Warehouses with tight aisles, some of them deep-freeze stores, keep their goods on standing carts. They need a low-profile mobile robot that drives under a cart without a driver, lifts it, carries it and sets it down. People work in the same aisles.

The carts exist. Between their legs 880 mm is free, and their underside is 330 mm above the floor. At that height each has four flat pads, 586 mm apart along the cart and 574 mm across it. Each pad has a round socket, 52 mm wide and 25 mm deep.

The charging docks exist too. A floating plug, 60 × 28 mm, meets the robot's front with its centre 94 mm above the floor and pushes with up to 200 N. It takes two 12 mm power pins, 36 mm apart, and a 6 mm pilot pin midway between them and 10 mm higher.

| Need | Target or limit |
|---|---|
| Payload | 1,500 kg |
| Load's centre | within 100 mm of the cart's middle, up to 1,000 mm high |
| Robot's size | at most 1,850 × 850 × 330 mm |
| Robot's mass | at most 450 kg |
| Clearance under the body | at least 15 mm |
| Turn on the spot | within a 1,900 mm circle |
| Speed, loaded | at least 1.1 m/s |
| Braking distance, loaded | at most 0.8 m |
| Lift | cart's feet 35 mm clear, within 10 s |
| Cart out of place | up to 15 mm |
| Floor joints | 6 mm, without losing drive |
| Dock out of line | 15 mm sideways, 8 mm in height |
| Running time | 8 h |
| Air | -25 to 45 °C |
| Safety | ISO 3691-4; an upright 70 mm leg is seen all round |
| Volume | 50 a year |

**Design reasoning**

## What the cart and the aisle demand

Under a 330 mm cart little can be stacked: wheels, lift and battery must stand beside each other. I allow 340 kg for the robot, so the wheels carry (1,500 + 340) × 9.81 = 18.1 kN. The moving part of the lift weighs about 62 kg, so the lift raises 1,562 × 9.81 = 15.3 kN.

Stops are ramped at 1.2 m/s², and in reverse at 0.9 from at most 1.1 m/s. The first takes 1,840 × 1.2 = 2.2 kN at the floor. I design for -30 to 50 °C.

## Choices that fix the layout

| Question | Option | What decides it | Result |
|---|---|---|---|
| Where to drive | Wheels 550 mm from the middle | sweeps a 2,780 mm circle | out |
| | Two wheels at the middle, steered by their speeds | 1,716 mm | chosen |
| How to keep grip | Sprung drive wheels | at friction 0.4 a stop needs 5.5 kN on them; the empty robot weighs 3.3 kN | out |
| | Rockers, which load the wheels in proportion | 6.5 kN when full | chosen |
| How to lift | Scissors, 500 mm arms, 80 mm closed | 15.3 / tan 9.2° = 94 kN of thrust | out |
| | Four upright screws | 3.8 kN each | chosen |
| How to keep the lift level | Four motors | one that stalls tilts the load | out |
| | One motor and a chain | the screws keep step while the chain holds | chosen |
| Where the battery goes | One case of two rows | 462 mm long; 441 mm is free behind the lift | out |
| | Two cases | 10 cells in front, 13 behind | chosen |

## Six wheels that stay on the floor

Each rocker joins a drive wheel to a front castor and swings on a Ø35 axle 250 mm ahead of the middle. With the load centred each pivot takes about 6.3 kN, which gives 3.3 kN on the drive wheel and 3.0 kN on the castor. Each rear castor takes 2.8 kN. The swing is ±2.3°, or 10 mm at the wheel.

The axle passes through both front rails. The rocker's load acts 64 mm outside the rail's middle plane: 6.3 kN × 64 mm / 4,209 mm³ = 96 MPa. With the load 100 mm forward in a full stop, the pivot takes 8.2 kN and the axle 125 MPa. With the load 100 mm to one side instead, and the rockers alone resisting the roll, one pivot takes about 10 kN and the axle 150 MPa.

The rear castors are sprung. They ride on their stops up to 3.2 kN and then give by up to 8 mm, so a floor joint does not put the pair's load on one.

The frame could tip about the rocker pivots. Weight holds it down with 18.1 × 0.25 = 4.5 kN m. A load 100 mm forward uses 1.5 kN m, and a stop with its centre 900 mm above the pivots uses 1.6 kN m.

**Drive.** A 3.2 N m servo through 25:1 gives 72 N m at the wheel after losses, 200 N m peak. Rolling at an assumed 2% takes 18 N m a wheel, and the ramped stop 110 N m. At 3,000 rpm a 200 mm wheel runs at 1.26 m/s. The hub turns on two taper roller bearings on a hollow spindle. The reducer's shaft passes through and drives the hub by a floating spline, so the gears carry no wheel load.

## Raising 1,500 kg by 100 mm

Four 24 × 5 trapezoidal screws stand still while their bronze nuts turn. Ball screws would need less than half the torque, but they run back under load and the only lift brake is on the motor, so a broken chain would let the load run down to the bushes. The trapezoidal thread climbs at 4.2°, and an assumed friction of 0.1 holds it up to 5.9°. At an efficiency of 0.4 each nut needs 3,830 N × 5 mm / (2π × 0.4) = 7.6 N m. Through 20:1 the motor gives about 1.7 N m of its 3.2, so the wheels' servo serves here too. At 12 mm/s the nuts turn at 144 rpm and the motor at 2,880.

One 06B chain joins the four nuts to the drive sprocket. It pulls 30.5 N m / 45.6 mm = 670 N, and breaks at 8.9 kN. A switch counts the turns of one nut against the motor and stops the robot if they differ.

The lift frame rests on spherical washers, so the screws take hardly any bending. Four Ø25 posts in bronze bushes take the side load.

The cones stand 136 mm outside the screws. A quarter of the payload bends each end of a yoke by 3.68 kN × 136 mm = 500 N m, about 160 MPa through the screw's pocket. With the load 100 mm to one side and a full stop, it is about 260 MPa. Both figures leave out the help of the plate screwed on top.

Each cone rises 23 mm above its flange, from Ø49 to a 1 mm tip, so it finds a 52 mm socket that is 15 mm off.

## Seeing round a closed body

Two 275° laser scanners stand at opposite corners, within the bumper's outline, and look through a slot 32 mm high. Scanners outside the bumper would be the first thing hit. The duct behind the slot leaves each just over 270°. A pressure-sensitive edge runs round the body, and four stop buttons stand within its outline.

## Battery, dock and cables

23 cells of 3.2 V and 105 Ah hold 7.7 kWh. Heater mats of 85 and 115 W keep them warm. The socket's funnel opens 105 × 49 mm and narrows to 62 × 30 mm. Two contactors keep the pins dead until a pilot contact has mated.

The long cables run through open hangers and lined windows. The wheel motors' leads hang in free arches that follow the rockers.

## Fifty a year: no dies, no moulds

| Pieces | Material | Process and what it asks |
|---|---|---|
| Floor, rails, shelves, yokes, rocker arms | S355, cold-tough grade | laser-cut flat, the yokes then milled; tabs place most of the frame for welding |
| Top frame, skirt flange, scanner brackets | S235 | laser-cut; brackets bent |
| Covers, scan duct, skirts | DC01 sheet | laser-cut, bent or rolled |
| Spindles, hubs, nut sleeves | C45 | turned in two set-ups |
| Cones | 42CrMo4 | turned, hardened |
| Pivot axle, guide posts | hardened shaft steel | cut from ground shafting |
| Guide bushes | phosphor bronze | turned |
| Decks, battery tubs | aluminium 5052 | laser-cut; tubs bent |
| Bumper rails | aluminium 6063 | bar, bent twice |
| Rim | phenolic laminate | routed in eight lengths; it expands nearly as steel does |
| Charging funnel | ASA | printed |

Motors, reducers, trapezoidal screws with their nuts, bearings, chain, castors, tyres, cells, drives and safety units are bought.

## Assembly and service

The frame is welded and coated first. Then come the rear castors and lift gearmotor, the rockers with their axle, the floor electrics, the lift, the batteries and the electronics tray. The top frame goes on with its rim, then the lift plate, covers, bumper and decks.

A drive wheel comes off sideways once one side cover and one bumper half are off. A wheel motor needs its rocker lifted out.

## Check against the brief

| Target | Verdict |
|---|---|
| Payload, load's centre | to be tested: the yokes reach about 260 of the 345 MPa at which they yield, with fatigue at the pocket still to be worked out, and a rear castor an estimated 5.8 kN of its 5.9, and the 50 kg that the robot weighs beyond its allowance use up the rest, so the rear castors must be of a higher rating |
| Size | met: 1,639 × 771 × 298 mm of 1,850 × 850 × 330 |
| Mass | met by estimate: 340 kg allowed; the pieces add up to nearer 390 of the 450, which adds 3% to the wheels' load |
| Clearance | met: 30 mm, about 20 at the tail with the rear springs fully in, against 15 |
| Turning circle | met: 1,716 mm of 1,900 |
| Speed | met on dry floors: 1.26 m/s, and in reverse the 1.1 asked; to be tested on frost, where it may fall short: stopping from 1.1 m/s within 0.8 m takes a friction of 1.84 × 0.76 / 6.5 = 0.22 with the load centred, and with less the tyres must change |
| Braking distance | to be tested, above all on frosted floors: 0.66 m on the ramp, 0.75 m on the brakes alone. It needs friction of about 0.35 with the load centred, and on the same ramp nearly 0.5 in reverse with the load 100 mm back, above the 0.4 assumed. So the drives keep reverse to 1.1 m/s and a ramp of 0.9 m/s², which needs 1.66 / 4.87 = 0.34, so 1.1² / 1.8 = 0.67 m. On frost the drives' speed and ramp have yet to be set by the friction measured there |
| Lift | met: 45 mm clear of the 35, with the rear springs in 40 at the rear cones and 35 at feet 700 mm behind the middle, so the carts' length is to be asked; 8.3 s of the 10. The screws' wear, and their hold under jolts, are to be tested |
| Cart out of place | to be tested: by their shape the cones catch 15 mm, but a full cart must also slide home on their 35° slope |
| Floor joints | met when rolling: the wheels follow 10 mm. A start with loaded castors against a 6 mm edge is to be tested, but by the sums it slips: the front pair needs 6.0 × 23.7 / 44 = 3.2 kN, and the grip is 0.4 × 6.5 = 2.6 kN. When the wheels slip at a start, the controller must back the robot off and take the edge rolling, which isn't in the model yet: at 0.3 m/s it carries 83 J, and the climb takes 6.0 kN × 6 mm = 36 J |
| Dock out of line | met: 22 mm sideways of the 15, 10 mm in height of the 8. The pins match the dock's plug, and against its 200 N the empty robot's drive wheels grip with 0.4 × 3.3 × 6.5 / 18.1 = 0.47 kN on a dry floor |
| Running time | missed by estimate, and to be tested: at about 950 W, of which rolling takes 600, the heaters 200 and the electronics 150, 8.1 h drains the cells fully, and 7.3 h leaves a tenth. May it dock for a quarter of an hour a shift? If the docks give 55 A, that brings back 1.0 kWh, and about 0.7 is missing. A hundred full lifts take 0.12 kWh more |
| Temperature | to be tested: the heat in the closed body at 45 °C, and grease, tyres and cells at -25 |
| Safety | to be tested: a sliver along half of each flank stays unseen; by estimate it holds a 60 mm circle, so not a 70 mm leg, but such a leg may show only 10 mm; if the scanners miss that, their slots must be longer. ISO 3691-4 isn't shown until the safety functions' performance levels are calculated |
| Volume | met: no piece needs a die or mould |

Two more weaknesses stay open. The brakes alone give 1.1 m/s², less than the forward ramp, which would take brakes of 110 / 25 = 4.4 N m instead of 4; in reverse with the load 100 mm back they slide the wheels, at about 0.4 × 4.7 / 1.84 = 1.0 m/s², and still stop the robot in 0.6 m. And changing a wheel motor is slow: the buyer has yet to say how long it may take.

The model that follows has no cure for the running time, nor the stronger rear castors. It can't be released before both are settled and the tests named above are passed.

design.py (build123d, millimetres) builds the pieces and their assembly, and ends with product, the parts list, where each made piece names the folder of its shop programs. Its other words: bodies: what moves as one, the first standing still; joins: how the copies of a body hold; joints: a tree, each at 0 in the pose drawn; stops: copies that meet at the end of a range; couples: gears, screws, belts and cables; rolls: how it runs on the floor; cables: drawn only; order: each copy with the way it comes from, and how far; show: about six seconds of the product at work; along: threaded on before the wire is fixed; carries: the load of its use; yearly: how many are made in a year; spec: the ratings, loads, sizes and flows of such a product; drives: what moves each axis; tools: tool points with their payload. Part 1 of 6:

FILE: design.py
"""Narrow low-profile warehouse robot with a built-in lift, for 1500 kg. The front is -x, the left side -y."""
import math

from build123d import *

LENGTH, WIDTH, HEIGHT, CLEARANCE = 1639, 771, 298, 30
PAYLOAD_KG = 1500

# Stock sheet and plate
GAUGE_18, GAUGE_16, GAUGE_14, GAUGE_13, GAUGE_11, GAUGE_10 = 1.21, 1.52, 1.9, 2.28, 3.04, 3.42
PLATE_5, PLATE_6, PLATE_8, PLATE_10, PLATE_13, PLATE_16, PLATE_19 = 4.76, 6.35, 7.94, 9.53, 12.7, 15.88, 19.05
TAB, TAB_PLAY, FIT_PLAY = 4, 0.2, 0.05  # depth and play of the weldments' tabs; play of a pilot
LEAD_IN = 0.5

# Metric screws
PITCH = {3: 0.5, 4: 0.7, 5: 0.8, 6: 1, 8: 1.25, 10: 1.5, 12: 1.75}
TAP_DRILL = {3: 2.5, 4: 3.3, 5: 4.2, 6: 5, 8: 6.8, 10: 8.5, 12: 10.2}
CLEAR = {3: 3.4, 4: 4.5, 5: 5.5, 6: 6.6, 8: 9, 10: 11, 12: 13.5}
CAP_HEAD = {3: 5.5, 4: 7, 5: 8.5, 6: 10, 8: 13, 10: 16, 12: 18}
LOCKING_NUT = {6: (10, 5.2, 7), 8: (13, 6.8, 9.2), 10: (16, 8.4, 11.4)}  # ISO 7040: across the flats, hexagon, height
HEX_HEAD = {6: (10, 4), 8: (13, 5.3)}  # ISO 4017: across the flats, height
WASHER, LARGE_WASHER = (8.4, 16, 1.6), (6.4, 18, 1.6)  # M8, to ISO 7089; M6, to ISO 7093
CONTACT_WASHER, END_WASHER = (10.5, 20, 2), (10.5, 30, 2.5)  # M10, to ISO 7089 and to ISO 7093
PLAIN_NUT = {4: (7, 3.2), 6: (10, 5.2), 10: (16, 5), 12: (18, 6)}  # ISO 4032, and from M10 ISO 4035: across the flats, height
SUNK_HEAD = 2.24  # ISO 10642, times the thread

# Body
BUMPER_OUT = 23.5
HALF_L, HALF_W, BODY_R = LENGTH / 2 - BUMPER_OUT, WIDTH / 2 - BUMPER_OUT, 133
CORNER_X, CORNER_Y = HALF_L - BODY_R, HALF_W - BODY_R
FLOOR_TOP = CLEARANCE + PLATE_6

# Covers
COVER_T, COVER_Z, RIM_Z, COVER_TAIL, SEAM_GAP = GAUGE_14, 57, 251, 20, 0.6
SEAM_X, SEAM_Y = CORNER_X - COVER_TAIL, CORNER_Y - COVER_TAIL
SLOT_Z0, SLOT_Z1, SLOT_END, SLOT_TAIL = 131, 163, -218, 14
LOWER_ROWS, UPPER_ROWS, SEAM_STEP, SEAM_SLOT = (75, 109), (185, 219), 7, 9
MIDDLE_SCREW_Z = 211
UPPER_BAND, LOWER_BAND, CORNER_TAIL = (SLOT_Z1, RIM_Z, UPPER_ROWS), (COVER_Z, SLOT_Z0, LOWER_ROWS), COVER_TAIL - SEAM_GAP / 2
EMBLEM_HOLES, CORNER_HOLE_Z, CORNER_HOLE_TURNS, SMALL_HOLE = ((161, 118), (512, 118)), (62, 236), (22.5, 67.5), 4
NOTCH_W, NOTCH_Z, NOTCH_R = 56, 115, 4
BUTTON_X, BUTTON_Z, BUTTON_HOLE, BUTTON_DEEP, BUTTON_BARREL = 569, 98, 22.3, 36, 20
BUTTON_COLLAR, BUTTON_TRAVEL = 7, 3
PANEL_Z, KNOB_OUT, KNOB_SHAFT, KNOB_CAM, KNOB_HOLE = 205, 16, 8, (20, 8), 24  # main switch in the rear face
PANEL_YS, LOCK_COLLAR = (60, 110, 160), (20, 2)  # reset button, brake release key and its 24 V inlet beside it

# Rim and light strip
RIM_OUT, RIM_IN, RIM_NOSE_Z, RIM_NOSE_R, RIM_BLEND, RIM_CROWN_R = 18.5, 47, 5, 14, 48, 70
RIM_TAIL, RIM_GAP = 53, 0.5  # joints of the rim's eight lengths
STRIP_OUT, STRIP_W, STRIP_Z, STRIP_PROUD, STRIP_SQUEEZE = 3, 10, 14, 0.5, 0.2
STRIP_LEAD_IN, STRIP_LEAD_D = 4.5, 5  # hole for the strip's lead
RIM_SCREW_IN, RIM_THREAD = 25, 15
RIM_SIDE_SCREWS, RIM_END_SCREWS, RIM_CORNER_SCREW = (-560, -190, 190, 560), (-130, 130), 35
RIM_NOTCH_R = 43

# Bumper
BUMPER_RAIL_IN, BUMPER_RAIL_W, BUMPER_RAIL_H, EDGE_H, BUMPER_THREAD = 0.5, 12, 20, 17, 12
BUMPER_RAIL_OUT = BUMPER_RAIL_IN + BUMPER_RAIL_W
BUMPER_JOINT = 150  # the bumper's two halves part beside the drive wheels
BUMPER_SCREWS = [(x, -HALF_W - 6) for x in (-600, -120, 120)] + [(x, HALF_W + 6) for x in (-600, -180)] + [(-HALF_L - 6, y) for y in (-150, 150)]
EDGE_LEAD_Z, EDGE_LEAD_D = 7, 6  # way for each safety edge's lead

# Decks
DECK_POST = 20
DECK_Z = RIM_Z + DECK_POST
DECK_TOP = DECK_Z + PLATE_10
DECK_IN, DECK_GAP = RIM_IN + 1, 3
LIFT_FRONT, LIFT_REAR, LIFT_HALF_W, WAIST_X, WAIST_Y, WAIST_R = -470, 353, 304, 234, 243, 18
FRONT_BAR_X, REAR_BAR_X, BAR_SCREW_Y, BAR_END_Y, BAR_L = -491, 372, 91, 272, 570
BAR_SPACER = (4.3, 8, 5)  # the bars stand clear of the batteries' lids
BAR_H = DECK_POST - BAR_SPACER[2]


def both(*points):
    """Points and their mirror images about the long axis."""
    return [(x, side * y) for x, y in points for side in ((-1, 1) if y else (1,))]


def four(x, y):
    return both((-x, y), (x, y))


def circle_of(count, pitch_circle, start=0):
    return [(pitch_circle / 2 * math.cos(a), pitch_circle / 2 * math.sin(a)) for a in (math.radians(start + 360 * k / count) for k in range(count))]


def around(centres, points):
    return [(cx + x, cy + y) for cx, cy in centres for x, y in points]


def negated(points):
    """Points half a turn round the middle."""
    return [(-x, -y) for x, y in points]


def half_turned(points):
    """Points, and the same half a turn round the middle."""
    return [*points, *negated(points)]


FRONT_DECK_POSTS, REAR_DECK_POSTS = both((-723, 133), (-532, 287)), both((724, 126), (452, 287), (414, 287))
INSERT_POSTS = [(side * x, y) for x, y in ((213, 283), (160, 262), (113, 287)) for side in (-1, 1)] + [(0, 262)]
DECK_POSTS = FRONT_DECK_POSTS + REAR_DECK_POSTS + half_turned(INSERT_POSTS)
BAR_SCREWS, BAR_ENDS = both((0, BAR_SCREW_Y)), both((0, BAR_END_Y))
HATCH_X, HATCH_L, HATCH_W, HATCH_R, HATCH_T = 654, 140, 160, 25, 3
GASKET_T, GASKET_SQUEEZED, HATCH_BOSS = 1.5, 1, (114, 110, 11, 7)  # the boss bears a heel
HATCH_SCREWS, HATCH_OPENING = four(44, 66), (116, 112, 12)
FRONT_DECK_SCREWS = FRONT_DECK_POSTS + around([(FRONT_BAR_X, 0)], BAR_SCREWS + BAR_ENDS)
REAR_DECK_SCREWS = REAR_DECK_POSTS + around([(REAR_BAR_X, 0)], BAR_SCREWS + BAR_ENDS)

# Lift plate and cones
LIFT_Z = DECK_Z - PLATE_10
JACK_X, JACK_Y, CONE_Y = 293, 151, 287
JACKS, CONES = four(JACK_X, JACK_Y), four(JACK_X, CONE_Y)
JACK_PATTERN = four(25, 25)
SKIRT_SCREWS = both((-460, 0), (-460, 242), (-432, 290), (-352, 290), (-244, 290), (-244, 249), (-198, 229), (0, 229), (198, 229), (244, 249), (344, 243), (344, 0))
CONE_D, CONE_FLANGE_D, CONE_FLANGE_T, CONE_SHOULDER_R, CONE_ANGLE, CONE_TIP_D = 50, 80, 4, 18, 35, 1
CONE_SPIGOT_D, CONE_SPIGOT_L, CONE_PLAY = 20, 8, 0.3
CONE_SCREWS = circle_of(4, 62, 45)
PLATE_EYE_Y = 262  # M8 for eye bolts to DIN 580, by which the plate is hoisted; the cones' flanges cover them

# Charging socket and scanners
SOCKET_Z, SOCKET_W, SOCKET_H, SOCKET_R, SOCKET_LIP = 94, 110, 54, 8, 3
SOCKET_THROAT, SOCKET_FUNNEL, SOCKET_FLOOR = (62, 30, 8), 16, 42  # the dock's plug floats, and the funnel guides it
SOCKET_BLOCK, SOCKET_WINDOW, CARRIER_T, CARRIER_SCREWS = (136, 62, 4), (70, 44, 6), 12, [(-48, 0), (48, 0)]
SOCKET_SCREWS = [(-61, 15), (61, 15)]
SOCKET_BOLTS, SOCKET_BOLT_SEAT = [(-61, -15), (61, -15)], (8, 4.5)  # hold the funnel on the frame
CONTACTS, CONTACT_D, CONTACT_L = [(-18, 0), (18, 0)], 12, 25
CONTACT_COLLAR, CONTACT_FLATS, COLLAR_POCKET = (18, 2), 14, (26, 14.3)  # the collar's flats lie in a pocket, so that the pin can't turn
CONTACT_SHANK_D, CONTACT_SHANK_L, CONTACT_PLAIN, CONTACT_PITCH, CONTACT_THREAD = 10, 22, 8, 1, 11
CONTACT_SEAT, CARRIER_BACK = -SOCKET_FLOOR - CONTACT_COLLAR[1], -SOCKET_FLOOR - CARRIER_T
DISC_SPRING, DISC_FITTED = (10.2, 20, 0.8, 1.35), 0.95  # DIN 2093 B 20: bore, outside, thickness, free height; as fitted it holds 750 N
PILOT_AT, PILOT_PIN, PILOT_STUD = (0, 10), (6, 12), (4, 18)  # the pilot contact meets last and parts first
CHARGE_LUG_D, CHARGE_LUG_L, TAG_D, TAG_T, THERMAL_SWITCH = 10, 26, 10, 0.5, (24, 9, 5)
SCANNER_AT, SCANNER_R, SCANNER_CAP, SCANNER_HOOD_H, SCANNER_NECK_R = (-731, -311), 29, 4, 22, 23
SCANNER_TURN = -140  # 5 off the diagonal, so that its 275 degrees take in all that the slot leaves open
SCAN_Z = (SLOT_Z0 + SLOT_Z1) / 2  # the scan plane is the middle of the hood, and of the slot
SCANNER_Z, SCANNER_HOOD_Z, SCANNER_CAP_Z = SCAN_Z - 51, SCAN_Z - SCANNER_HOOD_H / 2, SCAN_Z + SCANNER_HOOD_H / 2
SCANNER_W, SCANNER_H, SCANNER_BACK, SCANNER_FRONT = 90, 32, 44, 12
SCANNER_PLUGS, SCANNER_PLUG_Z, SCANNER_PLUG_L, SCANNER_PLUG_TURN = (0, -26), SCANNER_Z + 16, 18, 90 - SCANNER_TURN
SCANNER_SCREWS = [(x, SCANNER_Z + 8) for x in (-28, -6)]
SCANNER_SLOT, SCANNER_FOOT, SCANNER_FEET = 9.5, (-38, 4), [(-17, -26), (-17, 26)]  # slots level the scan plane
DUCT_END = SLOT_TAIL + 2 - SEAM_X
DUCT_WALL = [(SLOT_END + 6, 4 - HALF_W), (-650, -302), (-719, -210), (-661, 310), (DUCT_END, HALF_W - 2.5)]  # back wall of the scan slot: it leaves each scanner over 270 degrees
DUCT_MARGIN, DUCT_BEND_R = 3.5, 3
DUCT_Z, DUCT_OPENING = SLOT_Z0 - GAUGE_14, (65, 112, 43)  # round the scanner: from its axis to the back, width and corner radius

# Running gear
WHEEL_D, WHEEL_W, AXLE_Z = 200, 70, 100
PIVOT_X, PIVOT_D, ROCKER_Y, ROCKER_SWING, BUFFER_ARM = -250, 35, 226, 2.3, 130
ROCKER_OUT = ROCKER_Y + PLATE_16
BUFFER_D, BUFFER_H = 25, 20
ROCKER_BOTTOM = FLOOR_TOP + BUFFER_H + (BUFFER_ARM + BUFFER_D / 2) * math.tan(math.radians(ROCKER_SWING))
BOSS_D, BOSS_L, BOSS_Y, BOSS_FLOAT = 50, 93, 213, 0.5
BUSH_OD, BUSH_L, BUSH_FLANGE_D, BUSH_FLANGE_T = 39, 26, 47, 2  # flanged composite bush 35 x 39 x 26
PIVOT_HALF, PIVOT_CAP_T, END_THREAD, PIVOT_LOCK_THREAD = BOSS_Y + BOSS_L + BUSH_FLANGE_T + BOSS_FLOAT, 8, 20, 15
PIVOT_SEAT_PLAY, PIVOT_GAP, PIVOT_LOCK = 0.25, 4, (10, 10, 13)  # the lock is a shoulder screw to ISO 7379: diameter, shoulder, thread
CASTOR_X, CASTOR_Y, CASTOR_TOP, CASTOR_TRAIL, CASTOR_D, CASTOR_W, CASTOR_GAP = 550, 235, 128, 30, 100, 28, 16
SPRUNG_X, SPRUNG_TOP, SPRUNG_SWING = 540, 138, 7  # the rear castors give by 8, so that they share their load on an uneven floor
SPRUNG_PIVOT, SPRUNG_PIN, SPRUNG_ARM_H, SPRING_X, SPRING_D = -36, 14, 24, -66, 36
CASTOR_SPOTS = both((-CASTOR_X, CASTOR_Y + 5), (SPRUNG_X, CASTOR_Y))  # the front pair swivels clear of the nose rails
CASTOR_PLATE, CASTOR_PLATE_T, CASTOR_SCREWS, CASTOR_WELL = (85, 105), 10, four(30, 40), 182
BUFFERS = both((PIVOT_X - BUFFER_ARM, ROCKER_Y + PLATE_16 / 2), (PIVOT_X + BUFFER_ARM, ROCKER_Y + PLATE_16 / 2))
ROCKER_STOP, STOP_ARM = (12, 36, BUFFER_H), 98  # steel behind the buffers: the rocker meets it at 3.1 degrees, with its motor 2 above the floor plate

# Wheel ends: two taper roller bearings 32008 and a lip seal 50 x 68 x 8
TAPER_BORE, TAPER_OD, TAPER_T, TAPER_CUP, SEAL_BORE, SEAL_W = 40, 68, 19, 14.5, 50, 8
HUB_Y, HUB_L, HUB_D, HUB_LIP_D, HUB_LIP, HUB_SHOULDER_D, HUB_SEAT, HUB_SHOULDER = 262, WHEEL_W + 3, 150, 156, 3, 60, 29, 10
HUB_HOLES, HUB_HOLE_D, HUB_THREAD, HUB_MOUTH_D, HUB_MOUTH = circle_of(6, 114), 25, 13, 78, 18  # the mouth takes the lock nut's socket, which is 68 across
TYRE_SEAT_D, CUP_SEAT_D, CONE_SEAT_D = HUB_D + 0.08, TAPER_OD - 0.05, TAPER_BORE - 0.02  # the tyre is pressed on a knurl, the cups are pressed, the cones slide on
INNER_CUP_Y, OUTER_CUP_Y = HUB_Y + HUB_SEAT, HUB_Y + HUB_SEAT + HUB_SHOULDER
SPINDLE_FLANGE_D, SPINDLE_FLANGE_T, SPINDLE_PILOT_L, SPINDLE_BORE, SPINDLE_RELIEF, SPINDLE_PITCH = 116, 10, 8, 27, (37.6, 3), 1.5
SPINDLE_LAND, SPINDLE_NUT = INNER_CUP_Y - TAPER_T - ROCKER_OUT, OUTER_CUP_Y + TAPER_T - ROCKER_OUT
LOCK_NUT_D, LOCK_NUT_T, TAB_WASHER_D, TAB_WASHER_T, INNER_TAB, SPINDLE_SLOT = 58, 9, 62, 1.25, (6, 17.5), (6.35, 17)  # KM8 and MB8; tab and slot: width, and from the axis
SPINDLE_L, SPINDLE_THREAD_END = SPINDLE_NUT + LOCK_NUT_T + 2, SPINDLE_NUT - 0.5
SPINDLE_SCREWS = circle_of(6, 96)
CAP_D, CAP_T, CAP_RIM_T, CAP_PILOT, CAP_BOSS_D, CAP_L, CAP_SCREWS = 112, 9, 4, 3, 44, 21, circle_of(6, 96, 30)
SPLINES, SPLINE_D, SPLINE_W, SPLINE_L, SPLINE_PLAY = 6, 21, 5, 30, 0.15  # ISO 14, 6 x 21 x 25: it floats, so that only the taper rollers locate the hub

# Servo motor and reducers
MOTOR_SQUARE, MOTOR_D, MOTOR_L, MOTOR_FLANGE_T, MOTOR_PILOT_D, PILOT_L = 100, 96, 122, 10, 95, 3
MOTOR_BORE, MOTOR_SHAFT_D, MOTOR_SHAFT_L, MOTOR_KEY, MOTOR_WALL = 88, 19, 30, (6, 12), 72
MOTOR_SCREWS, MOTOR_PLUGS, MOTOR_PLUG_H, MOTOR_PLUG_L = circle_of(4, 115, 45), (34, 96), 60, 22
INPUT_SET_Z = 10
REDUCER_D, REDUCER_L, REDUCER_PILOT_D, ADAPTER_T, REDUCER_SCREWS = 90, 96, 50, 15, circle_of(6, 76, 30)
OUTPUT_D, OUTPUT_KEY = 25, (8, 15.8)  # DIN 6885 key 8 x 7: its width, and the keyway's floor from the axis
WHEEL_RATIO, LIFT_RATIO, MOTOR_NM, MOTOR_RPM = 25, 20, 3.2, 3000
OUTPUT_SHOULDER_D, OUTPUT_THREAD, SPROCKET_HUB, SPACER_D = 32, 22, (49, 23), 46  # the lift's sprocket is clamped on the shoulder by an M10 in the shaft's end, to DIN 332
ANGLE_D, ANGLE_DROP, ANGLE_REACH, ANGLE_PILOT_D, ANGLE_FLANGE, ANGLE_SCREWS = 80, 78, 62, 40, (90, 90, 12), four(35, 35)

# Frame. Its S355 is of the cold-tough grade NL
RAIL_Y, RAIL_FRONT, RAIL_HUMP, RAIL_GATE = 204, -420, (130, 205), 48
RAIL_OUT, RAIL_WINDOWS, RAIL_WINDOW_Z, RAIL_WINDOW_D = RAIL_Y + PLATE_6, (140, 285), 105, 72
RAIL_TABS, CROSS_TABS, TAB_L = (-300, -130, 130, 400), (-110, 110), 40
NOSE_Y, NOSE_END, NOSE_TOP, NOSE_TABS, NOSE_EYES, NOSE_EYE = 144, -750, DUCT_Z, (-690, -400), [(-719, SOCKET_Z), (-400, 138)], (24, 44, 8)
NOSE_OUT, SOCKET_PLATE_X = NOSE_Y + PLATE_5, COVER_T - CARRIER_BACK - HALF_L
NOSE_EAR, FUSE_AT = (-670, -555, 196), (-600, 179)  # the ear's two ends and its top; it carries the main fuse
MOTOR_WINDOW, MOTOR_WINDOW_Y, SKIRT_ROOM = (112, 36, 6), ROCKER_Y - REDUCER_L + 2.5, 6
SHELF_TOP, SHELF_X0, SHELF_X1, SHELF_NOSE, SEAT_PLAY = 186, 218, 347, (463, 150), 0.5
SHELF_Z = SHELF_TOP - PLATE_13
CROSS_INNER, CROSS_OUTER = -PIVOT_X - PIVOT_D / 2 - PIVOT_GAP - PLATE_5, 338
CABLE_WINDOWS, CABLE_WINDOW, LINER_T, LINER_LIP = [(-105, 108), (105, 108)], (54, 104, 15), 1.2, 3
TIE_L, TIE_H, TIE_Z, TIE_SCREWS = 276, 40, 185, [(x, 0) for x in (-120, -64, 64, 120)]
RAIL_JIG_HOLES = [(-330, 140), (-90, 60)]
BRIDGE_HALF, BRIDGE_Y0, BRIDGE_Y1 = 93, NOSE_Y, 289
BRIDGE_TOP, BRIDGE_BEND_R, BRIDGE_OUT = SPRUNG_TOP + PLATE_6, 15, BRIDGE_HALF + PLATE_6
KNEE_X, KNEE_TOP, KNEE_FOOT = 328, 172, 90  # a knee doubles each rear rail over its bridge: 50 MPa with the load in the middle
BRACKET_W, BRACKET_TAB, MIDDLE_BRACKET_Z = 30, 14, 205  # the wheel passes under the middle bracket
SIDE_STAYS, END_STAYS, STAY_TOP = (-380, -110, 110, 380), (-85, 85), (10, 125)
WHEEL_WELL = (184, 216, 45)  # length, inner edge and corner radius: it is open outward, so that the wheel can be drawn off
RING_Z, RING_IN = RIM_Z - PLATE_5, COVER_T + 0.2
RING_BAY = [(750, 60), (718, 100), (718, 146), (636, 146), (636, 250)]
POST_D, POST_L, POST_THREAD, POST_PLAY, POSTS = 16, RING_Z - CLEARANCE, 15, 0.1, four(135, 290)
HOIST_D, HOIST_THREAD = 24, 24  # with the decks off, M12 eye bolts to DIN 580 take the place of these posts' screws: any two bear the robot
HOIST_POSTS = both((-659, NOSE_OUT + HOIST_D / 2), (SPRUNG_X + BRIDGE_OUT + HOIST_D / 2, 215))
HANGERS, HANGER_SIZE, HANGER_EYE = [p for x in (85, 225, 350, 520) for p in four(x, 342.5)], (34, 40), (26, 30, 5)
HANGER_GAP, HANGER_GAP_UP = 12, 4  # the cables are laid in sideways, through the gap
TIE_HANGERS, TIE_HANGER_HOLE = [(-40, 0), (40, 0)], 14.5  # these carry the cables over the drive motors; their tabs are plug-welded

# Lift
STROKE, OVERRUN, FINAL_LIMIT, LEAD, LIFT_SPEED = 100, 3, 1, 5, 12
YOKE_Z, YOKE_W, YOKE_L, YOKE_FLOOR = LIFT_Z - PLATE_19, 72, 552, 8  # the pockets' floors are measured from the underside
BEAM_Y, BEAM_H, BEAM_END, BEAM_TONGUE = 75, 65, 300, 20
LIFT_SCREW_D, STUB_D, STUB_FLATS, STUB_THREAD, SCREW_FLOAT, TILT_PLAY = 24, 12, 9, 14, 2.5, 1  # Tr 24 x 5, which locks itself
BALL_WASHER, CONE_SEAT = (13, 24, 4.6), (14.2, 24, 5)  # DIN 6319 C and D for M12: bore, outside, height
WASHER_BALL_R, SEAT_MOUTH, SEAT_SLOPE = 17, 20, math.radians(30)
WASHER_BALL_Z = BALL_WASHER[2] - math.sqrt(WASHER_BALL_R ** 2 - (BALL_WASHER[0] / 2) ** 2)
SEAT_APEX = WASHER_BALL_Z + WASHER_BALL_R / math.cos(SEAT_SLOPE)
WASHER_PAIR_H = SEAT_APEX - SEAT_MOUTH / 2 * math.tan(SEAT_SLOPE) + CONE_SEAT[2]
ARM_D, ARM_W, ARM_L = 20, 10, 27
SCREW_SHOULDER, ARM_Z = YOKE_Z - WASHER_PAIR_H, YOKE_Z + YOKE_FLOOR + TILT_PLAY
STUB_L = ARM_Z + GAUGE_10 - 0.2 - SCREW_SHOULDER
NUT_D, NUT_L, NUT_FLANGE_D, NUT_FLANGE_T, NUT_FLATS, NUT_TOP = 40, 51, 62, 10, 48, 232  # bronze nut for Tr 24 x 5
NUT_SCREWS = [circle_of(8, 51)[k] for k in (0, 1, 3, 4, 5, 7)]
SCREW_END = NUT_TOP - NUT_L - STROKE - OVERRUN
STOP_D, STOP_T = 36, 8
CHAIN_PITCH, CHAIN_ROLLER, CHAIN_PLATE_H, CHAIN_WIDTHS, CHAIN_LINKS = 9.525, 6.35, 8.26, (5.72, 8.53, 10.8, 13.5), 232  # 06B-1
SPROCKET_TEETH, IDLER_TEETH, SPROCKET_T = 30, 18, 5.3
SLEEVE_TOP = NUT_TOP - NUT_FLANGE_T - SPROCKET_T
CHAIN_Z = SLEEVE_TOP + SPROCKET_T / 2
THRUST_BALL_BEARING_BORE = 50  # bore of the shaft washer
THRUST_BALL_BEARING_OD = 70  # outside diameter of the housing washer
THRUST_BALL_BEARING_H = 14  # height
THRUST_BALL_BEARING_HB = 52  # bore of the housing washer, clear of the shaft
THRUST_BALL_BEARING_R = 0.6  # smallest corner radius of the washers
THRUST_BALL_BEARING_BALL = 7.938  # ball diameter
THRUST_BALL_BEARING_N = 21  # balls
JACK_BORE, THRUST_OD, THRUST_T = THRUST_BALL_BEARING_BORE, THRUST_BALL_BEARING_OD, THRUST_BALL_BEARING_H  # bearing 51110
RADIAL_OD, RADIAL_T = 72, 12  # bearing 6910
SLEEVE_D, THRUST_SEAT_D, RADIAL_SEAT_D = JACK_BORE + 0.02, THRUST_OD + 1, RADIAL_OD + 0.03  # a press, free, and set in retaining compound
HOUSING_D, HOUSING_FLANGE_D, HOUSING_FLANGE_T, HOUSING_L, HOUSING_SHOULDER_D, HOUSING_SHOULDER = 82, 106, 10, 17, 60, 4
HOUSING_SCREWS = circle_of(4, 94, 45)
CLIP_T, CLIP_GROOVE = 2, (47, 2.15)  # DIN 471 50 x 2
SLEEVE_HEAD_D, SLEEVE_HEAD_L, SLEEVE_THREAD = 62, SLEEVE_TOP - SHELF_TOP - THRUST_T, 12
SLEEVE_CLIP = SLEEVE_HEAD_L + THRUST_T + HOUSING_SHOULDER + RADIAL_T
SLEEVE_SEAT_L = SLEEVE_CLIP + 6
FLAG_D, FLAG_L, FLAG_SLOT = 48, 16, 30  # the sleeve's tail is slotted into two flags for the chain switch
SLEEVE_L = SLEEVE_SEAT_L + FLAG_L
GUIDE_Y, GUIDE_D, GUIDE_END, GUIDE_PLAY, GUIDE_LAND, GUIDE_RELIEF_D = 35, 25, 55, 0.4, 20, 27
GUIDES = four(JACK_X, GUIDE_Y)
GUIDE_L, GUIDE_BOLT_SEAT = YOKE_Z - GUIDE_END, (12, 19, 10.5)  # hole, counterbore and its depth: each post finds its bush before its bolt is tightened
GUIDE_BUSH_D, GUIDE_FLANGE_D, GUIDE_FLANGE_T, GUIDE_PILOT, GUIDE_SCREWS = 34, 54, 8, 12, circle_of(3, 44)
GUIDE_BUSH_H = YOKE_Z - OVERRUN - SHELF_TOP
LIFT_DRIVE_AT, IDLERS = (-411, -48), [(-367, -116), (-366, 68)]
IDLER_BORE, IDLER_W, IDLER_POST_D = 8, 12, 18
IDLER_POST_H = CHAIN_Z - IDLER_W / 2 - SHELF_TOP
TENSIONER, SLIDE_SCREWS = IDLERS[1], [(-49, 36), (-29, 36)]  # on the side that is slack in lifting; in lowering it pulls, with about a sixth of the force
BACK_OFF, TAKE_UP = 12, 22  # back, it gives a pitch of slack for closing the chain; forward, it takes up two, and then a link pair comes out
SLIDE_EDGE, SLIDE_HEEL, SLIDE_ARM, LUG_GAP = 13, 83, 29, 18
TENSIONER_LUG, ADJUSTER_Z, ADJUSTER_L = (24, 22), 14, 60  # high enough for a spanner
KEEPERS, KEEPER_D, KEEPER_L, KEEPER_IN, KEEPER_HOLE = four(JACK_X + 40, JACK_Y + 40), 6, 50, 10, 5.98  # about 4 from the chain, which must rise 5 to skip a tooth
NOSE_KEEPERS = around([LIFT_DRIVE_AT], [(-15, -54.5)]) + around(IDLERS[:1], [(27, 27)])
CHAIN_GUIDE, CHAIN_GROOVE, CHAIN_GUIDE_XS = (450, 20, 15), (10, 7.2), (-100, 0, 100)  # length, width, height; the groove's width and floor
SWITCH_Y, SWITCH_Z, SWITCH_D, SWITCH_L, SWITCH_GAP = -GUIDE_Y, (GUIDE_END - FINAL_LIMIT, GUIDE_END + STROKE + FINAL_LIMIT), 12, 65, 2
SWITCH_PITCH, CHAIN_SWITCH_Z = 1, SLEEVE_TOP - SLEEVE_SEAT_L - FLAG_L / 2
SKIRT_IN, SKIRT_FLANGE_W, SKIRT_Z, SKIRT_BEND_R = 2.5, 21, 178, 3
APRON_H, APRON_SHORT, GUARD_R = 33, 7, 38.5

# Battery: 23 cells and their manager, in two cases. The front one is short, to stand clear of the scan slot
CELL_T, CELL_W, CELL_H, CELL_BODY_H, CELL_STEP, CELL_POLE_D = 36.7, 130.3, 200.5, 195.5, 37, 16
CELL_ROW_Y, CELL_POLES, CELL_VENT, ROWS = 66, 95, (24, 12, 1), (5, 7)  # rows: cells in each row of the front and of the rear case
CASE_X, CASE_IN_W, CASE_H, TUB_END = (-666, 628), 282, 214, PLATE_8 + 1  # x: the inside of each pole end; the tub stands 1 past it
CASE_W = CASE_IN_W + 2 * GAUGE_13
CLAMP_BAR_W, CLAMP_BAR_Z, CLAMP_SCREW_ZS, LID_SCREW_Y = 24, 8, (25, 80, 135, 190), 90
EAR_IN, EAR_W, EAR_EYE, EAR_EDGE, HOLD_PAD, HOLD_SQUEEZED = 45, 30, 8, 10, (20, 5), 4
EAR_H = DECK_Z - HOLD_SQUEEZED - FLOOR_TOP - CASE_H
FENCE, FENCE_Y, FENCE_PLAY = (12, 40), 90, 0.5
HEATER_T, HEATER_NOTCH, LINING_GAP, LID_T, LID_VENT, CASE_THREAD = 2.5, (10, 4), 4, 1.5, (32, 11), 13
BUSBAR_L, BUSBAR_W, BUSBAR_HUMP = 56, 20, (9, 4)  # the hump gives as the cells swell
SIDE_PAD_T, PAD_H, PAD_UP = 9.5, 186, 3  # the cells pass the side pads freely
END_PAD_T, END_PAD_FITTED = 5, 3.2  # firm sponge: the clamp plate's screws squeeze it to about 3 kN a row, and more separators make up a short row
CELL_Z = GAUGE_13 + HEATER_T
UNDER_LID = CASE_H - CELL_Z - 0.2
MONITOR_W, MONITOR_H, MONITOR_END, MONITOR_WINDOW, TAP_W, MONITOR_LINK_Z = 44, UNDER_LID - CELL_BODY_H, 5.5, (18, 30, 3), 4, 9
NOTCH_DEEP, POLE_NOTCH_W, BUS_NOTCH_W, NOTCH_PLAY, BUS_FLANGE = 14, 18, 36, 0.4, (2, 42)
POLE_FLANGE, POLE_NOSE, POLE_KEY, POLE_CATCH, POLE_TONGUE_W, POLE_FLANGE_SCREWS = (40, 20, 3), (16, 14), (3, 1.5), (15.2, 7, 9), 16, [(-15, 0), (15, 0)]
POLE_PLUG, PLUG_TAIL = (22, 22), (16, 33)  # diameter and length of the plug's head, and of its tail

# Electrics: length, width and height of each unit without its feet
TRAY_POST, TRAY_POSTS = 30, both(*[(SPRUNG_X + x, y) for y in (175, 272) for x in (-66, 66)])
TRAY_Z = BRIDGE_TOP + TRAY_POST
TRAY_TOP = TRAY_Z + PLATE_5
TRAY_HALF, TRAY_PLAY = [(672, 147), (365, 147), (365, 285), (650, 285), (762, 186)], 4
FOOT_L, FOOT_T, PLUG = 14, 3, 12
DRIVE, COMPUTER, SAFETY, ROUTER, INERTIAL = (104, 95, 40), (100, 120, 48), (100, 80, 48), (60, 70, 26), (30, 30, 16)
CONTACTOR, FUSE, ISOLATOR, BLOCK, RESISTOR = (44, 44, 52), (52, 30, 24), (58, 60, 52), (120, 50, 30), (44, 16, 16)
MODULE, WAKER, CHOPPER = (100, 46, 40), (60, 40, 24), (120, 70, 45)
SPREADER_X, SPREADER_Y, SPREADER_SIZE, DRIVE_STEP = 143, 68, (140, 244), 134
TAP_FUSE, TAP_FUSE_STUD = (11, 24), (5, 6)
POWER_X, AERIAL_AT, AERIAL_D, AERIAL_L, AERIAL_STUD = 716, (686, 46), 10, 85, 14
PLUGS = {  # where each unit's terminals and sockets stand
    DRIVE: both((-40, 11), (-40, 32), (40, 11), (40, 32)), COMPUTER: both((38, 9), (38, 27), (38, 45)), ROUTER: both((-18, 20), (18, 20)), INERTIAL: [(0, 0)],
    SAFETY: both(*[(x, y) for y in (30, 10) for x in (-40, -20, 0, 20, 40)]), BLOCK: both(*[(x, 16) for x in (-50, -30, -10, 10, 30, 50)]),
    MODULE: both(*[(x, 14) for x in (-40, -20, 0, 20, 40)]), WAKER: both(*[(x, 12) for x in (-22, 0, 22)]), CHOPPER: [(-45, 0)],
    CONTACTOR: both((0, 14)) + [(15, 0)], FUSE: [(-13, 0), (13, 0)], ISOLATOR: both((0, 23)), RESISTOR: [(-15, 0), (15, 0), (0, 0)]}
ON_TRAY = {  # unit: size, and x, y and turn of each copy
    "Computer": (COMPUTER, [(SPRUNG_X, -214, 90)]), "Safety controller": (SAFETY, [(425, -214, 90)]), "Router": (ROUTER, [(420, 214, 90)]),
    "Isolator": (ISOLATOR, [(POWER_X, 0, 0)]), "Contactor": (CONTACTOR, [(POWER_X, -66, 0), (POWER_X, -122, 180)]),
    "Precharge resistor": (RESISTOR, [(POWER_X, -170, 0)])}
ON_FLOOR = {  # unit: size, and x and y of each copy
    "Inertial sensor": (INERTIAL, [(-95, -82)]), "Wake converter": (WAKER, [(-172, -82)]), "Charge contactor": (CONTACTOR, [(-178, -165), (-100, -165)]),
    "Safety module": (MODULE, [(143, -85)]), "Distribution block": (BLOCK, [(143, -155)]), "Brake chopper": (CHOPPER, [(280, -275)])}
BOARD_AT, BOARD_SIZE, BOARD_T, BOARD_POST, BOARD_HOLES = (SPRUNG_X, 214), (100, 56), 1.6, 10, four(45, 23)
BOARD_PLUGS = [(-42, 0), (42, 0)]

UP, DOWN = (Align.CENTER, Align.CENTER, Align.MIN), (Align.CENTER, Align.CENTER, Align.MAX)


# Features that many pieces share
def plan(out=0):
    """The body's outline, so much further out."""
    with BuildSketch(mode=Mode.PRIVATE) as outline:
        RectangleRounded(2 * (HALF_L + out), 2 * (HALF_W + out), BODY_R + out)
    return outline.sketch


def holes(points, d):
    with Locations(*points):
        Hole(d / 2)


def sunk_holes(points, size, face):
    """Holes for countersunk screws whose heads lie in the plane face."""
    with Locations(*[face.location * Pos(*p) for p in points]):
        CounterSinkHole(CLEAR[size] / 2, SUNK_HEAD * size / 2, counter_sink_angle=90)


def blind_threads(points, size, depth, face):
    """Tapped holes that go into the plane face."""
    with Locations(*[face.location * Pos(*p) for p in points]):
        Cylinder(size / 2, depth, align=DOWN, mode=Mode.SUBTRACT)
        Cylinder(TAP_DRILL[size] / 2, depth + 2 * PITCH[size], align=DOWN, mode=Mode.SUBTRACT)


def top(z):
    return Plane.XY.offset(z)


def underside(z=0):
    return Plane((0, 0, z), x_dir=(1, 0, 0), z_dir=(0, 0, -1))


def flipped(points):
    """Points of the plan, as seen from below."""
    return [(x, -y) for x, y in points]


def rod(d, z0, z1, mode=Mode.ADD):
    with Locations((0, 0, z0)):
        Cylinder(d / 2, z1 - z0, align=UP, mode=mode)


def bore(d, z0, z1):
    rod(d, z0, z1, Mode.SUBTRACT)


def rims(part, *places):
    """The circular edges about z at these (diameter, height)."""
    return [e for e in part.edges().filter_by(GeomType.CIRCLE) if any(abs(2 * e.radius - d) < 0.01 and (e.arc_center - Vector(0, 0, z)).length < 0.01 for d, z in places)]


def bent_strip(points, thickness, radius):
    """The edge of a strip that is bent along a line of points; it lies to the right of that line."""
    with BuildLine(mode=Mode.PRIVATE) as line:
        ways = [(Vector(*b) - Vector(*a)).normalized() for a, b in zip(points, points[1:])]
        rights = [Vector(w.Y, -w.X) for w in ways]
        shifts = [rights[0], *((a + b) / (1 + a.dot(b)) for a, b in zip(rights, rights[1:])), rights[-1]]
        middle = [Vector(*p) + s * thickness / 2 for p, s in zip(points, shifts)]
        FilletPolyline(*middle, radius=radius + thickness / 2)
    with BuildSketch(mode=Mode.PRIVATE) as strip:
        with BuildLine():
            faces = [[[edge @ t + (edge % t).cross(Vector(0, 0, side * thickness / 2)) for t in (0, 0.5, 1)] for edge in line.wire().order_edges()] for side in (-1, 1)]
            for face in faces:
                for k, (start, half_way, end) in enumerate(face):
                    ThreePointArc(start, half_way, end) if k % 2 else Line(start, end)
            Line(faces[0][0][0], faces[1][0][0])
            Line(faces[0][-1][-1], faces[1][-1][-1])
        make_face()
    return strip.sketch


# Covers: the side and end ones lie flat, with y as the height above the floor
def seam_slots(half_length, rows):
    with Locations(*[(side * (half_length - SEAM_STEP), z) for side in (-1, 1) for z in rows]):
        SlotOverall(SEAM_SLOT, CLEAR[4], rotation=90, mode=Mode.SUBTRACT)


def make_side_cover():
    with BuildPart() as cover:
        with BuildSketch():
            with Locations((0, (COVER_Z + RIM_Z) / 2)):
                Rectangle(2 * SEAM_X - SEAM_GAP, RIM_Z - COVER_Z)
            with Locations((SLOT_END - SEAM_X / 2, (SLOT_Z0 + SLOT_Z1) / 2)):
                RectangleRounded(SEAM_X, SLOT_Z1 - SLOT_Z0, 12, mode=Mode.SUBTRACT)
            with Locations((SEAM_X, (SLOT_Z0 + SLOT_Z1) / 2)):  # the other scanner's slot ends past the seam
                RectangleRounded(2 * SLOT_TAIL, SLOT_Z1 - SLOT_Z0, 8, mode=Mode.SUBTRACT)
            seam_slots(SEAM_X, LOWER_ROWS + UPPER_ROWS)
        extrude(amount=COVER_T)
        holes([(-BUTTON_X, BUTTON_Z), (BUTTON_X, BUTTON_Z)], BUTTON_HOLE)
        holes([(0, MIDDLE_SCREW_Z)], CLEAR[4])
        holes(EMBLEM_HOLES, SMALL_HOLE)
    return cover.part


def end_cover(z0, z1, rows, socket=False):
    with BuildPart() as cover:
        with BuildSketch():
            with Locations((0, (z0 + z1) / 2)):
                Rectangle(2 * SEAM_Y - SEAM_GAP, z1 - z0)
            seam_slots(SEAM_Y, rows)
            if socket:
                with Locations((0, SOCKET_Z)):
                    RectangleRounded(SOCKET_W + 0.6, SOCKET_H + 0.6, SOCKET_R, mode=Mode.SUBTRACT)
        extrude(amount=COVER_T)
        if socket:
            holes(around([(0, SOCKET_Z)], SOCKET_SCREWS), CLEAR[3])
    return cover.part


def make_upper_front_cover():
    return end_cover(*UPPER_BAND)


def make_front_cover():
    return end_cover(*LOWER_BAND, socket=True)


def make_rear_cover():
    return end_cover(*LOWER_BAND)


def make_switch_cover():
    with BuildPart() as cover:
        add(make_upper_front_cover())
        holes([(0, PANEL_Z)], KNOB_HOLE)
        holes([(y, PANEL_Z) for y in PANEL_YS], BUTTON_HOLE)
    return cover.part


def corner_cover(z0, z1, rows, hole_z=None, notch=False):
    """A rolled quarter about the corner's centre, with a straight tail at each end."""
    with BuildPart() as cover:
        with BuildSketch(top(z0)):
            Circle(BODY_R)
            Circle(BODY_R - COVER_T, mode=Mode.SUBTRACT)
            Rectangle(BODY_R, BODY_R, align=Align.MIN, mode=Mode.INTERSECT)
            with Locations((BODY_R, 0)):
                Rectangle(COVER_T, CORNER_TAIL, align=Align.MAX)
            with Locations((0, BODY_R)):
                Rectangle(CORNER_TAIL, COVER_T, align=Align.MAX)
        extrude(amount=z1 - z0)
        with BuildSketch(Plane.YZ.offset(BODY_R), Plane.XZ.offset(-BODY_R)):
            with Locations(*[(SEAM_STEP - COVER_TAIL, z) for z in rows]):
                SlotOverall(SEAM_SLOT, CLEAR[4], rotation=90)
        extrude(amount=2 * COVER_T, both=True, mode=Mode.SUBTRACT)
        if hole_z:
            with Locations(*[Rot(0, 0, a) * Pos(BODY_R, 0, hole_z) * Rot(0, 90, 0) for a in CORNER_HOLE_TURNS]):
                Hole(SMALL_HOLE / 2, 2 * COVER_T)
        if notch:
            with BuildSketch(Plane.YZ.rotated((0, 0, 45))):
                with Locations((0, z1)):
                    RectangleRounded(NOTCH_W, 2 * (z1 - NOTCH_Z), NOTCH_R)
            extrude(amount=BODY_R + 1, mode=Mode.SUBTRACT)
    return cover.part


def make_upper_corner():
    return corner_cover(*UPPER_BAND)


def make_lower_corner():
    return corner_cover(*LOWER_BAND)


def make_upper_scanner_corner():
    return corner_cover(*UPPER_BAND, CORNER_HOLE_Z[1])


def make_lower_scanner_corner():
    return corner_cover(*LOWER_BAND, CORNER_HOLE_Z[0], notch=True)


# Rim: in its section, x runs outward from the covers' face and y up from the rim's underside
RIM_NOSE = Vector(RIM_OUT - RIM_NOSE_R, RIM_NOSE_Z)
RIM_CROWN = RIM_NOSE - Vector(RIM_CROWN_R - RIM_NOSE_R, 0).rotate(Axis.Z, RIM_BLEND)
RIM_H = RIM_CROWN.Y + RIM_CROWN_R
RIM_SIDE_L, RIM_END_L = 2 * (CORNER_X - RIM_TAIL - RIM_GAP), 2 * (CORNER_Y - RIM_TAIL - RIM_GAP)
RIM_CORNER_SCREWS = [(BODY_R - RIM_SCREW_IN, -RIM_CORNER_SCREW), (-RIM_CORNER_SCREW, BODY_R - RIM_SCREW_IN)]


def rim_section():
    with BuildSketch(mode=Mode.PRIVATE) as section:
        with BuildLine():
            nose = CenterArc(RIM_NOSE, RIM_NOSE_R, 0, RIM_BLEND)
            crown = CenterArc(RIM_CROWN, RIM_CROWN_R, RIM_BLEND, 90 - RIM_BLEND)
            Polyline(crown @ 1, (-RIM_IN, RIM_H), (-RIM_IN, 0), (RIM_OUT, 0), nose @ 0)
        make_face()
        with Locations((STRIP_OUT, STRIP_Z)):
            Rectangle(STRIP_W, RIM_H, align=(Align.MAX, Align.MIN), mode=Mode.SUBTRACT)
    return section.sketch


def make_side_rim():
    with BuildPart() as rim:
        extrude(Plane.YZ * rim_section(), amount=RIM_SIDE_L / 2, both=True)
        holes([(x, CONE_Y - HALF_W) for x in (-JACK_X, JACK_X)], 2 * RIM_NOTCH_R)
        blind_threads([(x, RIM_SCREW_IN) for x in RIM_SIDE_SCREWS], 5, RIM_THREAD, underside())
    return rim.part


def make_end_rim():
    with BuildPart() as rim:
        extrude(Plane.YZ * rim_section(), amount=RIM_END_L / 2, both=True)
        blind_threads([(x, RIM_SCREW_IN) for x in RIM_END_SCREWS], 5, RIM_THREAD, underside())
        holes([(0, -STRIP_LEAD_IN)], STRIP_LEAD_D)
    return rim.part


def make_corner_rim():
    section = Pos(BODY_R, 0) * rim_section()
    with BuildPart() as rim:
        revolve(Plane.XZ * section, Axis.Z, 90)
        extrude(Plane.XZ * section, amount=RIM_TAIL, dir=(0, -1, 0))
        extrude(Plane.YZ * section, amount=RIM_TAIL, dir=(-1, 0, 0))
        blind_threads(flipped(RIM_CORNER_SCREWS), 5, RIM_THREAD, underside())
    return rim.part


def round_the_body(section):
    """A section swept along the covers' outline."""
    with BuildPart() as loop:
        for (x, y), turn, straight in zip(((1, 1), (-1, 1), (-1, -1), (1, -1)), (0, 90, 180, 270), (CORNER_Y, CORNER_X) * 2):
            start = Pos(x * CORNER_X, y * CORNER_Y) * Rot(0, 0, turn) * (Plane.XZ * (Pos(BODY_R, 0) * section))
            revolve(start, Axis((x * CORNER_X, y * CORNER_Y, 0), (0, 0, 1)), 90)
            extrude(start, amount=2 * straight, dir=Vector(0, -1, 0).rotate(Axis.Z, turn))
    return loop.part


def make_light_strip():
    with BuildSketch() as section:
        with Locations(RIM_CROWN):
            Circle(RIM_CROWN_R + STRIP_PROUD)
        with Locations((STRIP_OUT + STRIP_SQUEEZE, STRIP_Z)):
            Rectangle(STRIP_W + 2 * STRIP_SQUEEZE, RIM_H, align=(Align.MAX, Align.MIN), mode=Mode.INTERSECT)
    return round_the_body(section.sketch)


# Bumper
def bumper_half():
    """What the front half takes of the plan: its left leg runs past the drive wheel."""
    left, right = BUMPER_JOINT - SEAM_GAP / 2, -BUMPER_JOINT - SEAM_GAP / 2
    with BuildSketch(mode=Mode.PRIVATE) as half:
        Polygon((-LENGTH, -WIDTH), (left, -WIDTH), (left, 0), (right, 0), (right, WIDTH), (-LENGTH, WIDTH), align=None)
    return half.sketch

def make_bumper_rail():
    with BuildPart() as rail:
        with BuildSketch():
            add(plan(BUMPER_RAIL_OUT))
            add(plan(BUMPER_RAIL_IN), mode=Mode.SUBTRACT)
            add(bumper_half(), mode=Mode.INTERSECT)
        extrude(amount=BUMPER_RAIL_H)
        blind_threads(flipped(BUMPER_SCREWS), 4, BUMPER_THREAD, underside())
        with Locations(Pos(-HALF_L, 0, EDGE_LEAD_Z) * Rot(0, 90, 0)):
            Hole(EDGE_LEAD_D / 2, 2 * BUMPER_RAIL_W)
    return rail.part


def make_safety_edge():
    with BuildSketch() as section:
        with Locations((BUMPER_RAIL_OUT, 0)):
            Rectangle(BUMPER_OUT - BUMPER_RAIL_OUT, EDGE_H, align=Align.MIN)
        fillet(section.vertices().group_by(Axis.X)[-1].sort_by(Axis.Y)[-1], 10)
        fillet(section.vertices().group_by(Axis.X)[-1].sort_by(Axis.Y)[0], 4)
    with BuildPart() as edge:
        add(round_the_body(section.sketch))
        extrude(bumper_half(), amount=2 * EDGE_H, both=True, mode=Mode.INTERSECT)
    return edge.part


# Decks
def deck_outline(x0, x1):
    with BuildSketch(mode=Mode.PRIVATE) as outline:
        add(plan(-DECK_IN))
        with Locations(((x0 + x1) / 2, 0)):
            Rectangle(x1 - x0, WIDTH, mode=Mode.INTERSECT)
    return outline.sketch


def make_front_deck():
    with BuildPart() as deck:
        extrude(deck_outline(-HALF_L, LIFT_FRONT - DECK_GAP), amount=PLATE_10)
        sunk_holes(FRONT_DECK_SCREWS, 4, top(PLATE_10))
    return deck.part


def make_rear_deck():
    with BuildPart() as deck:
        with BuildSketch():
            add(deck_outline(LIFT_REAR + DECK_GAP, HALF_L))
            with Locations((HATCH_X, 0)):
                RectangleRounded(*HATCH_OPENING, mode=Mode.SUBTRACT)
        extrude(amount=PLATE_10)
        sunk_holes(REAR_DECK_SCREWS, 4, top(PLATE_10))
        holes(around([(HATCH_X, 0)], HATCH_SCREWS), 3)
    return deck.part


def make_deck_insert():
    with BuildPart() as insert:
        with BuildSketch() as outline:
            with Locations((0, WAIST_Y + DECK_GAP)):
                Rectangle(2 * (WAIST_X - DECK_GAP), HALF_W - DECK_IN - WAIST_Y - DECK_GAP, align=(Align.CENTER, Align.MIN))
            fillet(outline.vertices().group_by(Axis.Y)[0], WAIST_R - DECK_GAP)
        extrude(amount=PLATE_10)
        sunk_holes(INSERT_POSTS, 4, top(PLATE_10))
    return insert.part


def make_deck_bar():
    with BuildPart() as bar:
        Box(DECK_POST, BAR_L, BAR_H, align=UP)
        holes(BAR_SCREWS, 4)
        holes(BAR_ENDS, CLEAR[4])
    return bar.part


def make_hatch():  # of plastic: the router's aerial stands under it
    with BuildPart() as hatch:
        with BuildSketch():
            RectangleRounded(HATCH_L, HATCH_W, HATCH_R)
        extrude(amount=HATCH_T)
        with BuildSketch():
            RectangleRounded(*HATCH_BOSS[:3])
        extrude(amount=-HATCH_BOSS[3])
        sunk_holes(HATCH_SCREWS, 3, top(HATCH_T))
    return hatch.part


def make_hatch_gasket():
    with BuildPart() as gasket:
        with BuildSketch():
            RectangleRounded(HATCH_L, HATCH_W, HATCH_R)
            RectangleRounded(*HATCH_OPENING, mode=Mode.SUBTRACT)
        extrude(amount=GASKET_T)
        holes(HATCH_SCREWS, CLEAR[3])
    return gasket.part


# Lift plate and cones
def lift_half(inset=0):
    """The left half of the lift plate's edge, from front to rear, so much further in."""
    front, rear, side, x, y = LIFT_FRONT + inset, LIFT_REAR - inset, inset - LIFT_HALF_W, WAIST_X + inset, inset - WAIST_Y
    return [(front, side), (-x, side), (-x, y), (x, y), (x, side), (rear, side)]


def lift_outline(inset, waist_r, corner_r=3):
    half = lift_half(inset)
    with BuildSketch(mode=Mode.PRIVATE) as outline:
        Polygon(*half, *flipped(half)[::-1], align=None)
        waist = [v for v in outline.vertices() if abs(abs(v.Y) + half[2][1]) < 0.01]
        fillet(waist, waist_r)
        fillet([v for v in outline.vertices() if abs(abs(v.Y) + half[0][1]) < 0.01], corner_r)
    return outline.sketch


def make_lift_plate():
    with BuildPart() as plate:
        with BuildSketch():
            add(lift_outline(0, WAIST_R))
            with Locations(*CONES):
                Circle(CONE_FLANGE_D / 2)
        extrude(amount=PLATE_10)
        holes(CONES, CONE_SPIGOT_D)
        holes(around(CONES, CONE_SCREWS), 4)
        holes(four(JACK_X, PLATE_EYE_Y), 8)
        sunk_holes(around(JACKS, JACK_PATTERN), 6, top(PLATE_10))
        sunk_holes(SKIRT_SCREWS, 5, top(PLATE_10))
    return plate.part


CONE_H = HEIGHT - DECK_Z


def cone_shoulder():
    """The arc from the cone's flange up to its slope, in radius and height."""
    slope, centre_r = math.radians(CONE_ANGLE), CONE_D / 2 - CONE_SHOULDER_R
    centre_z = CONE_H - (centre_r + CONE_SHOULDER_R * math.sin(slope) - CONE_TIP_D / 2) * math.tan(slope) - CONE_SHOULDER_R * math.cos(slope)
    start = math.degrees(math.asin((CONE_FLANGE_T - centre_z) / CONE_SHOULDER_R))
    return CenterArc((centre_r, centre_z), CONE_SHOULDER_R, start, 90 - CONE_ANGLE - start)


def make_cone():
    with BuildPart() as cone:
        with BuildSketch(Plane.XZ):
            with BuildLine():
                shoulder = cone_shoulder()
                Polyline(shoulder @ 1, (CONE_TIP_D / 2, CONE_H), (0, CONE_H), (0, CONE_FLANGE_T), shoulder @ 0)
            make_face()
        revolve(axis=Axis.Z)
        rod(CONE_FLANGE_D, 0, CONE_FLANGE_T)
        rod(CONE_SPIGOT_D - CONE_PLAY, -CONE_SPIGOT_L, 0)
        chamfer(rims(cone, (CONE_SPIGOT_D - CONE_PLAY, -CONE_SPIGOT_L), (CONE_FLANGE_D, CONE_FLANGE_T)), LEAD_IN)
        sunk_holes(CONE_SCREWS, 4, top(CONE_FLANGE_T))
    return cone.part


# Scan slot, scanners, socket and stop buttons
def make_duct_plate():
    """Floor and roof of the slot that a scanner looks along."""
    with BuildPart() as plate:
        with BuildSketch():
            Polygon(*DUCT_WALL, (DUCT_END, WIDTH), (-LENGTH, WIDTH), (-LENGTH, -WIDTH), (DUCT_WALL[0][0], -WIDTH), align=None)
            offset(amount=DUCT_MARGIN, kind=Kind.INTERSECTION)
            add(plan(-RING_IN), mode=Mode.INTERSECT)
            with Locations(Pos(*SCANNER_AT) * Rot(0, 0, -135) * Pos(-DUCT_OPENING[0], 0)):
                RectangleRounded(2 * BODY_R, *DUCT_OPENING[1:], align=(Align.MIN, Align.CENTER), mode=Mode.SUBTRACT)
        extrude(amount=GAUGE_14)
    return plate.part


def make_duct_wall():
    with BuildPart() as wall:
        extrude(bent_strip(DUCT_WALL, GAUGE_16, DUCT_BEND_R), amount=SLOT_Z1 - SLOT_Z0, dir=(0, 0, 1))
    return wall.part


def make_scanner_body():  # looks along +x
    with BuildPart() as body:
        with BuildSketch(top(SCANNER_Z)):
            with Locations((-SCANNER_BACK, 0)):
                RectangleRounded(SCANNER_BACK + SCANNER_FRONT, SCANNER_W, 10, align=(Align.MIN, Align.CENTER))
        extrude(amount=SCANNER_H)
        rod(2 * SCANNER_NECK_R, SCANNER_Z, SCANNER_HOOD_Z)
        with Locations(*[Pos(-SCANNER_BACK, y, SCANNER_PLUG_Z) * Rot(0, 0, SCANNER_PLUG_TURN) * Rot(0, 90, 0) for y in SCANNER_PLUGS]):
            Cylinder(8, 2 * SCANNER_PLUG_L)  # M12 plugs: supply with the safety outputs, and Ethernet
        with Locations(*[Pos(x, side * SCANNER_W / 2, z) * Rot(90, 0, 0) for x, z in SCANNER_SCREWS for side in (-1, 1)]):
            Hole(5 / 2, 9)
    return body.part


def make_scanner_hood():
    with BuildPart() as hood:
        with Locations((0, 0, SCANNER_HOOD_Z)):
            Cone(SCANNER_NECK_R, SCANNER_R, SCANNER_HOOD_H, align=UP)
    return hood.part


def make_scanner_cap():
    with BuildPart() as cap:
        rod(2 * SCANNER_R, SCANNER_CAP_Z, SCANNER_CAP_Z + SCANNER_CAP)
        fillet(cap.edges().sort_by(Axis.Z)[-1], 2)
    return cap.part


def u_line(width, floor, height):
    """The inside of a U."""
    return [(-width / 2, height), (-width / 2, floor), (width / 2, floor), (width / 2, height)]


SCANNER_LINE = u_line(SCANNER_W, FLOOR_TOP + PLATE_5, SCANNER_SCREWS[0][1] + 11)


def make_scanner_bracket():
    with BuildPart() as bracket:
        edge = bent_strip(SCANNER_LINE, PLATE_5, PLATE_5)
        extrude(Plane.YZ.offset(SCANNER_FOOT[0]) * edge, amount=SCANNER_FOOT[1] - SCANNER_FOOT[0], dir=(1, 0, 0))
        holes(SCANNER_FEET, CLEAR[5])
        with BuildSketch(Plane.XZ):
            with Locations(*SCANNER_SCREWS):
                SlotOverall(SCANNER_SLOT, CLEAR[5], rotation=90)
        extrude(amount=SCANNER_W, both=True, mode=Mode.SUBTRACT)
    return bracket.part


def make_socket():  # a funnel that touches nothing live; z = 0 lies on the cover's inside
    with BuildPart() as socket:
        with BuildSketch():
            RectangleRounded(*SOCKET_BLOCK)
        extrude(amount=-SOCKET_FLOOR)
        with BuildSketch():
            RectangleRounded(SOCKET_W, SOCKET_H, SOCKET_R)
        extrude(amount=SOCKET_LIP)
        with BuildSketch(top(SOCKET_LIP)):
            RectangleRounded(SOCKET_W - 5, SOCKET_H - 5, SOCKET_R - 2)
        with BuildSketch(top(-SOCKET_FUNNEL)):
            RectangleRounded(*SOCKET_THROAT)
        loft(mode=Mode.SUBTRACT)
        with BuildSketch(top(-SOCKET_FUNNEL)):
            RectangleRounded(*SOCKET_THROAT)
        extrude(amount=SOCKET_FUNNEL - SOCKET_FLOOR, mode=Mode.SUBTRACT)
        with Locations(*SOCKET_BOLTS):
            CounterBoreHole(CLEAR[4] / 2, SOCKET_BOLT_SEAT[0] / 2, SOCKET_BOLT_SEAT[1])
        with Locations(*SOCKET_SCREWS):
            Hole(4 / 2, 8)  # for heat-set inserts M3
    return socket.part


CARRIER_HOLE = CONTACT_SHANK_D + 0.2
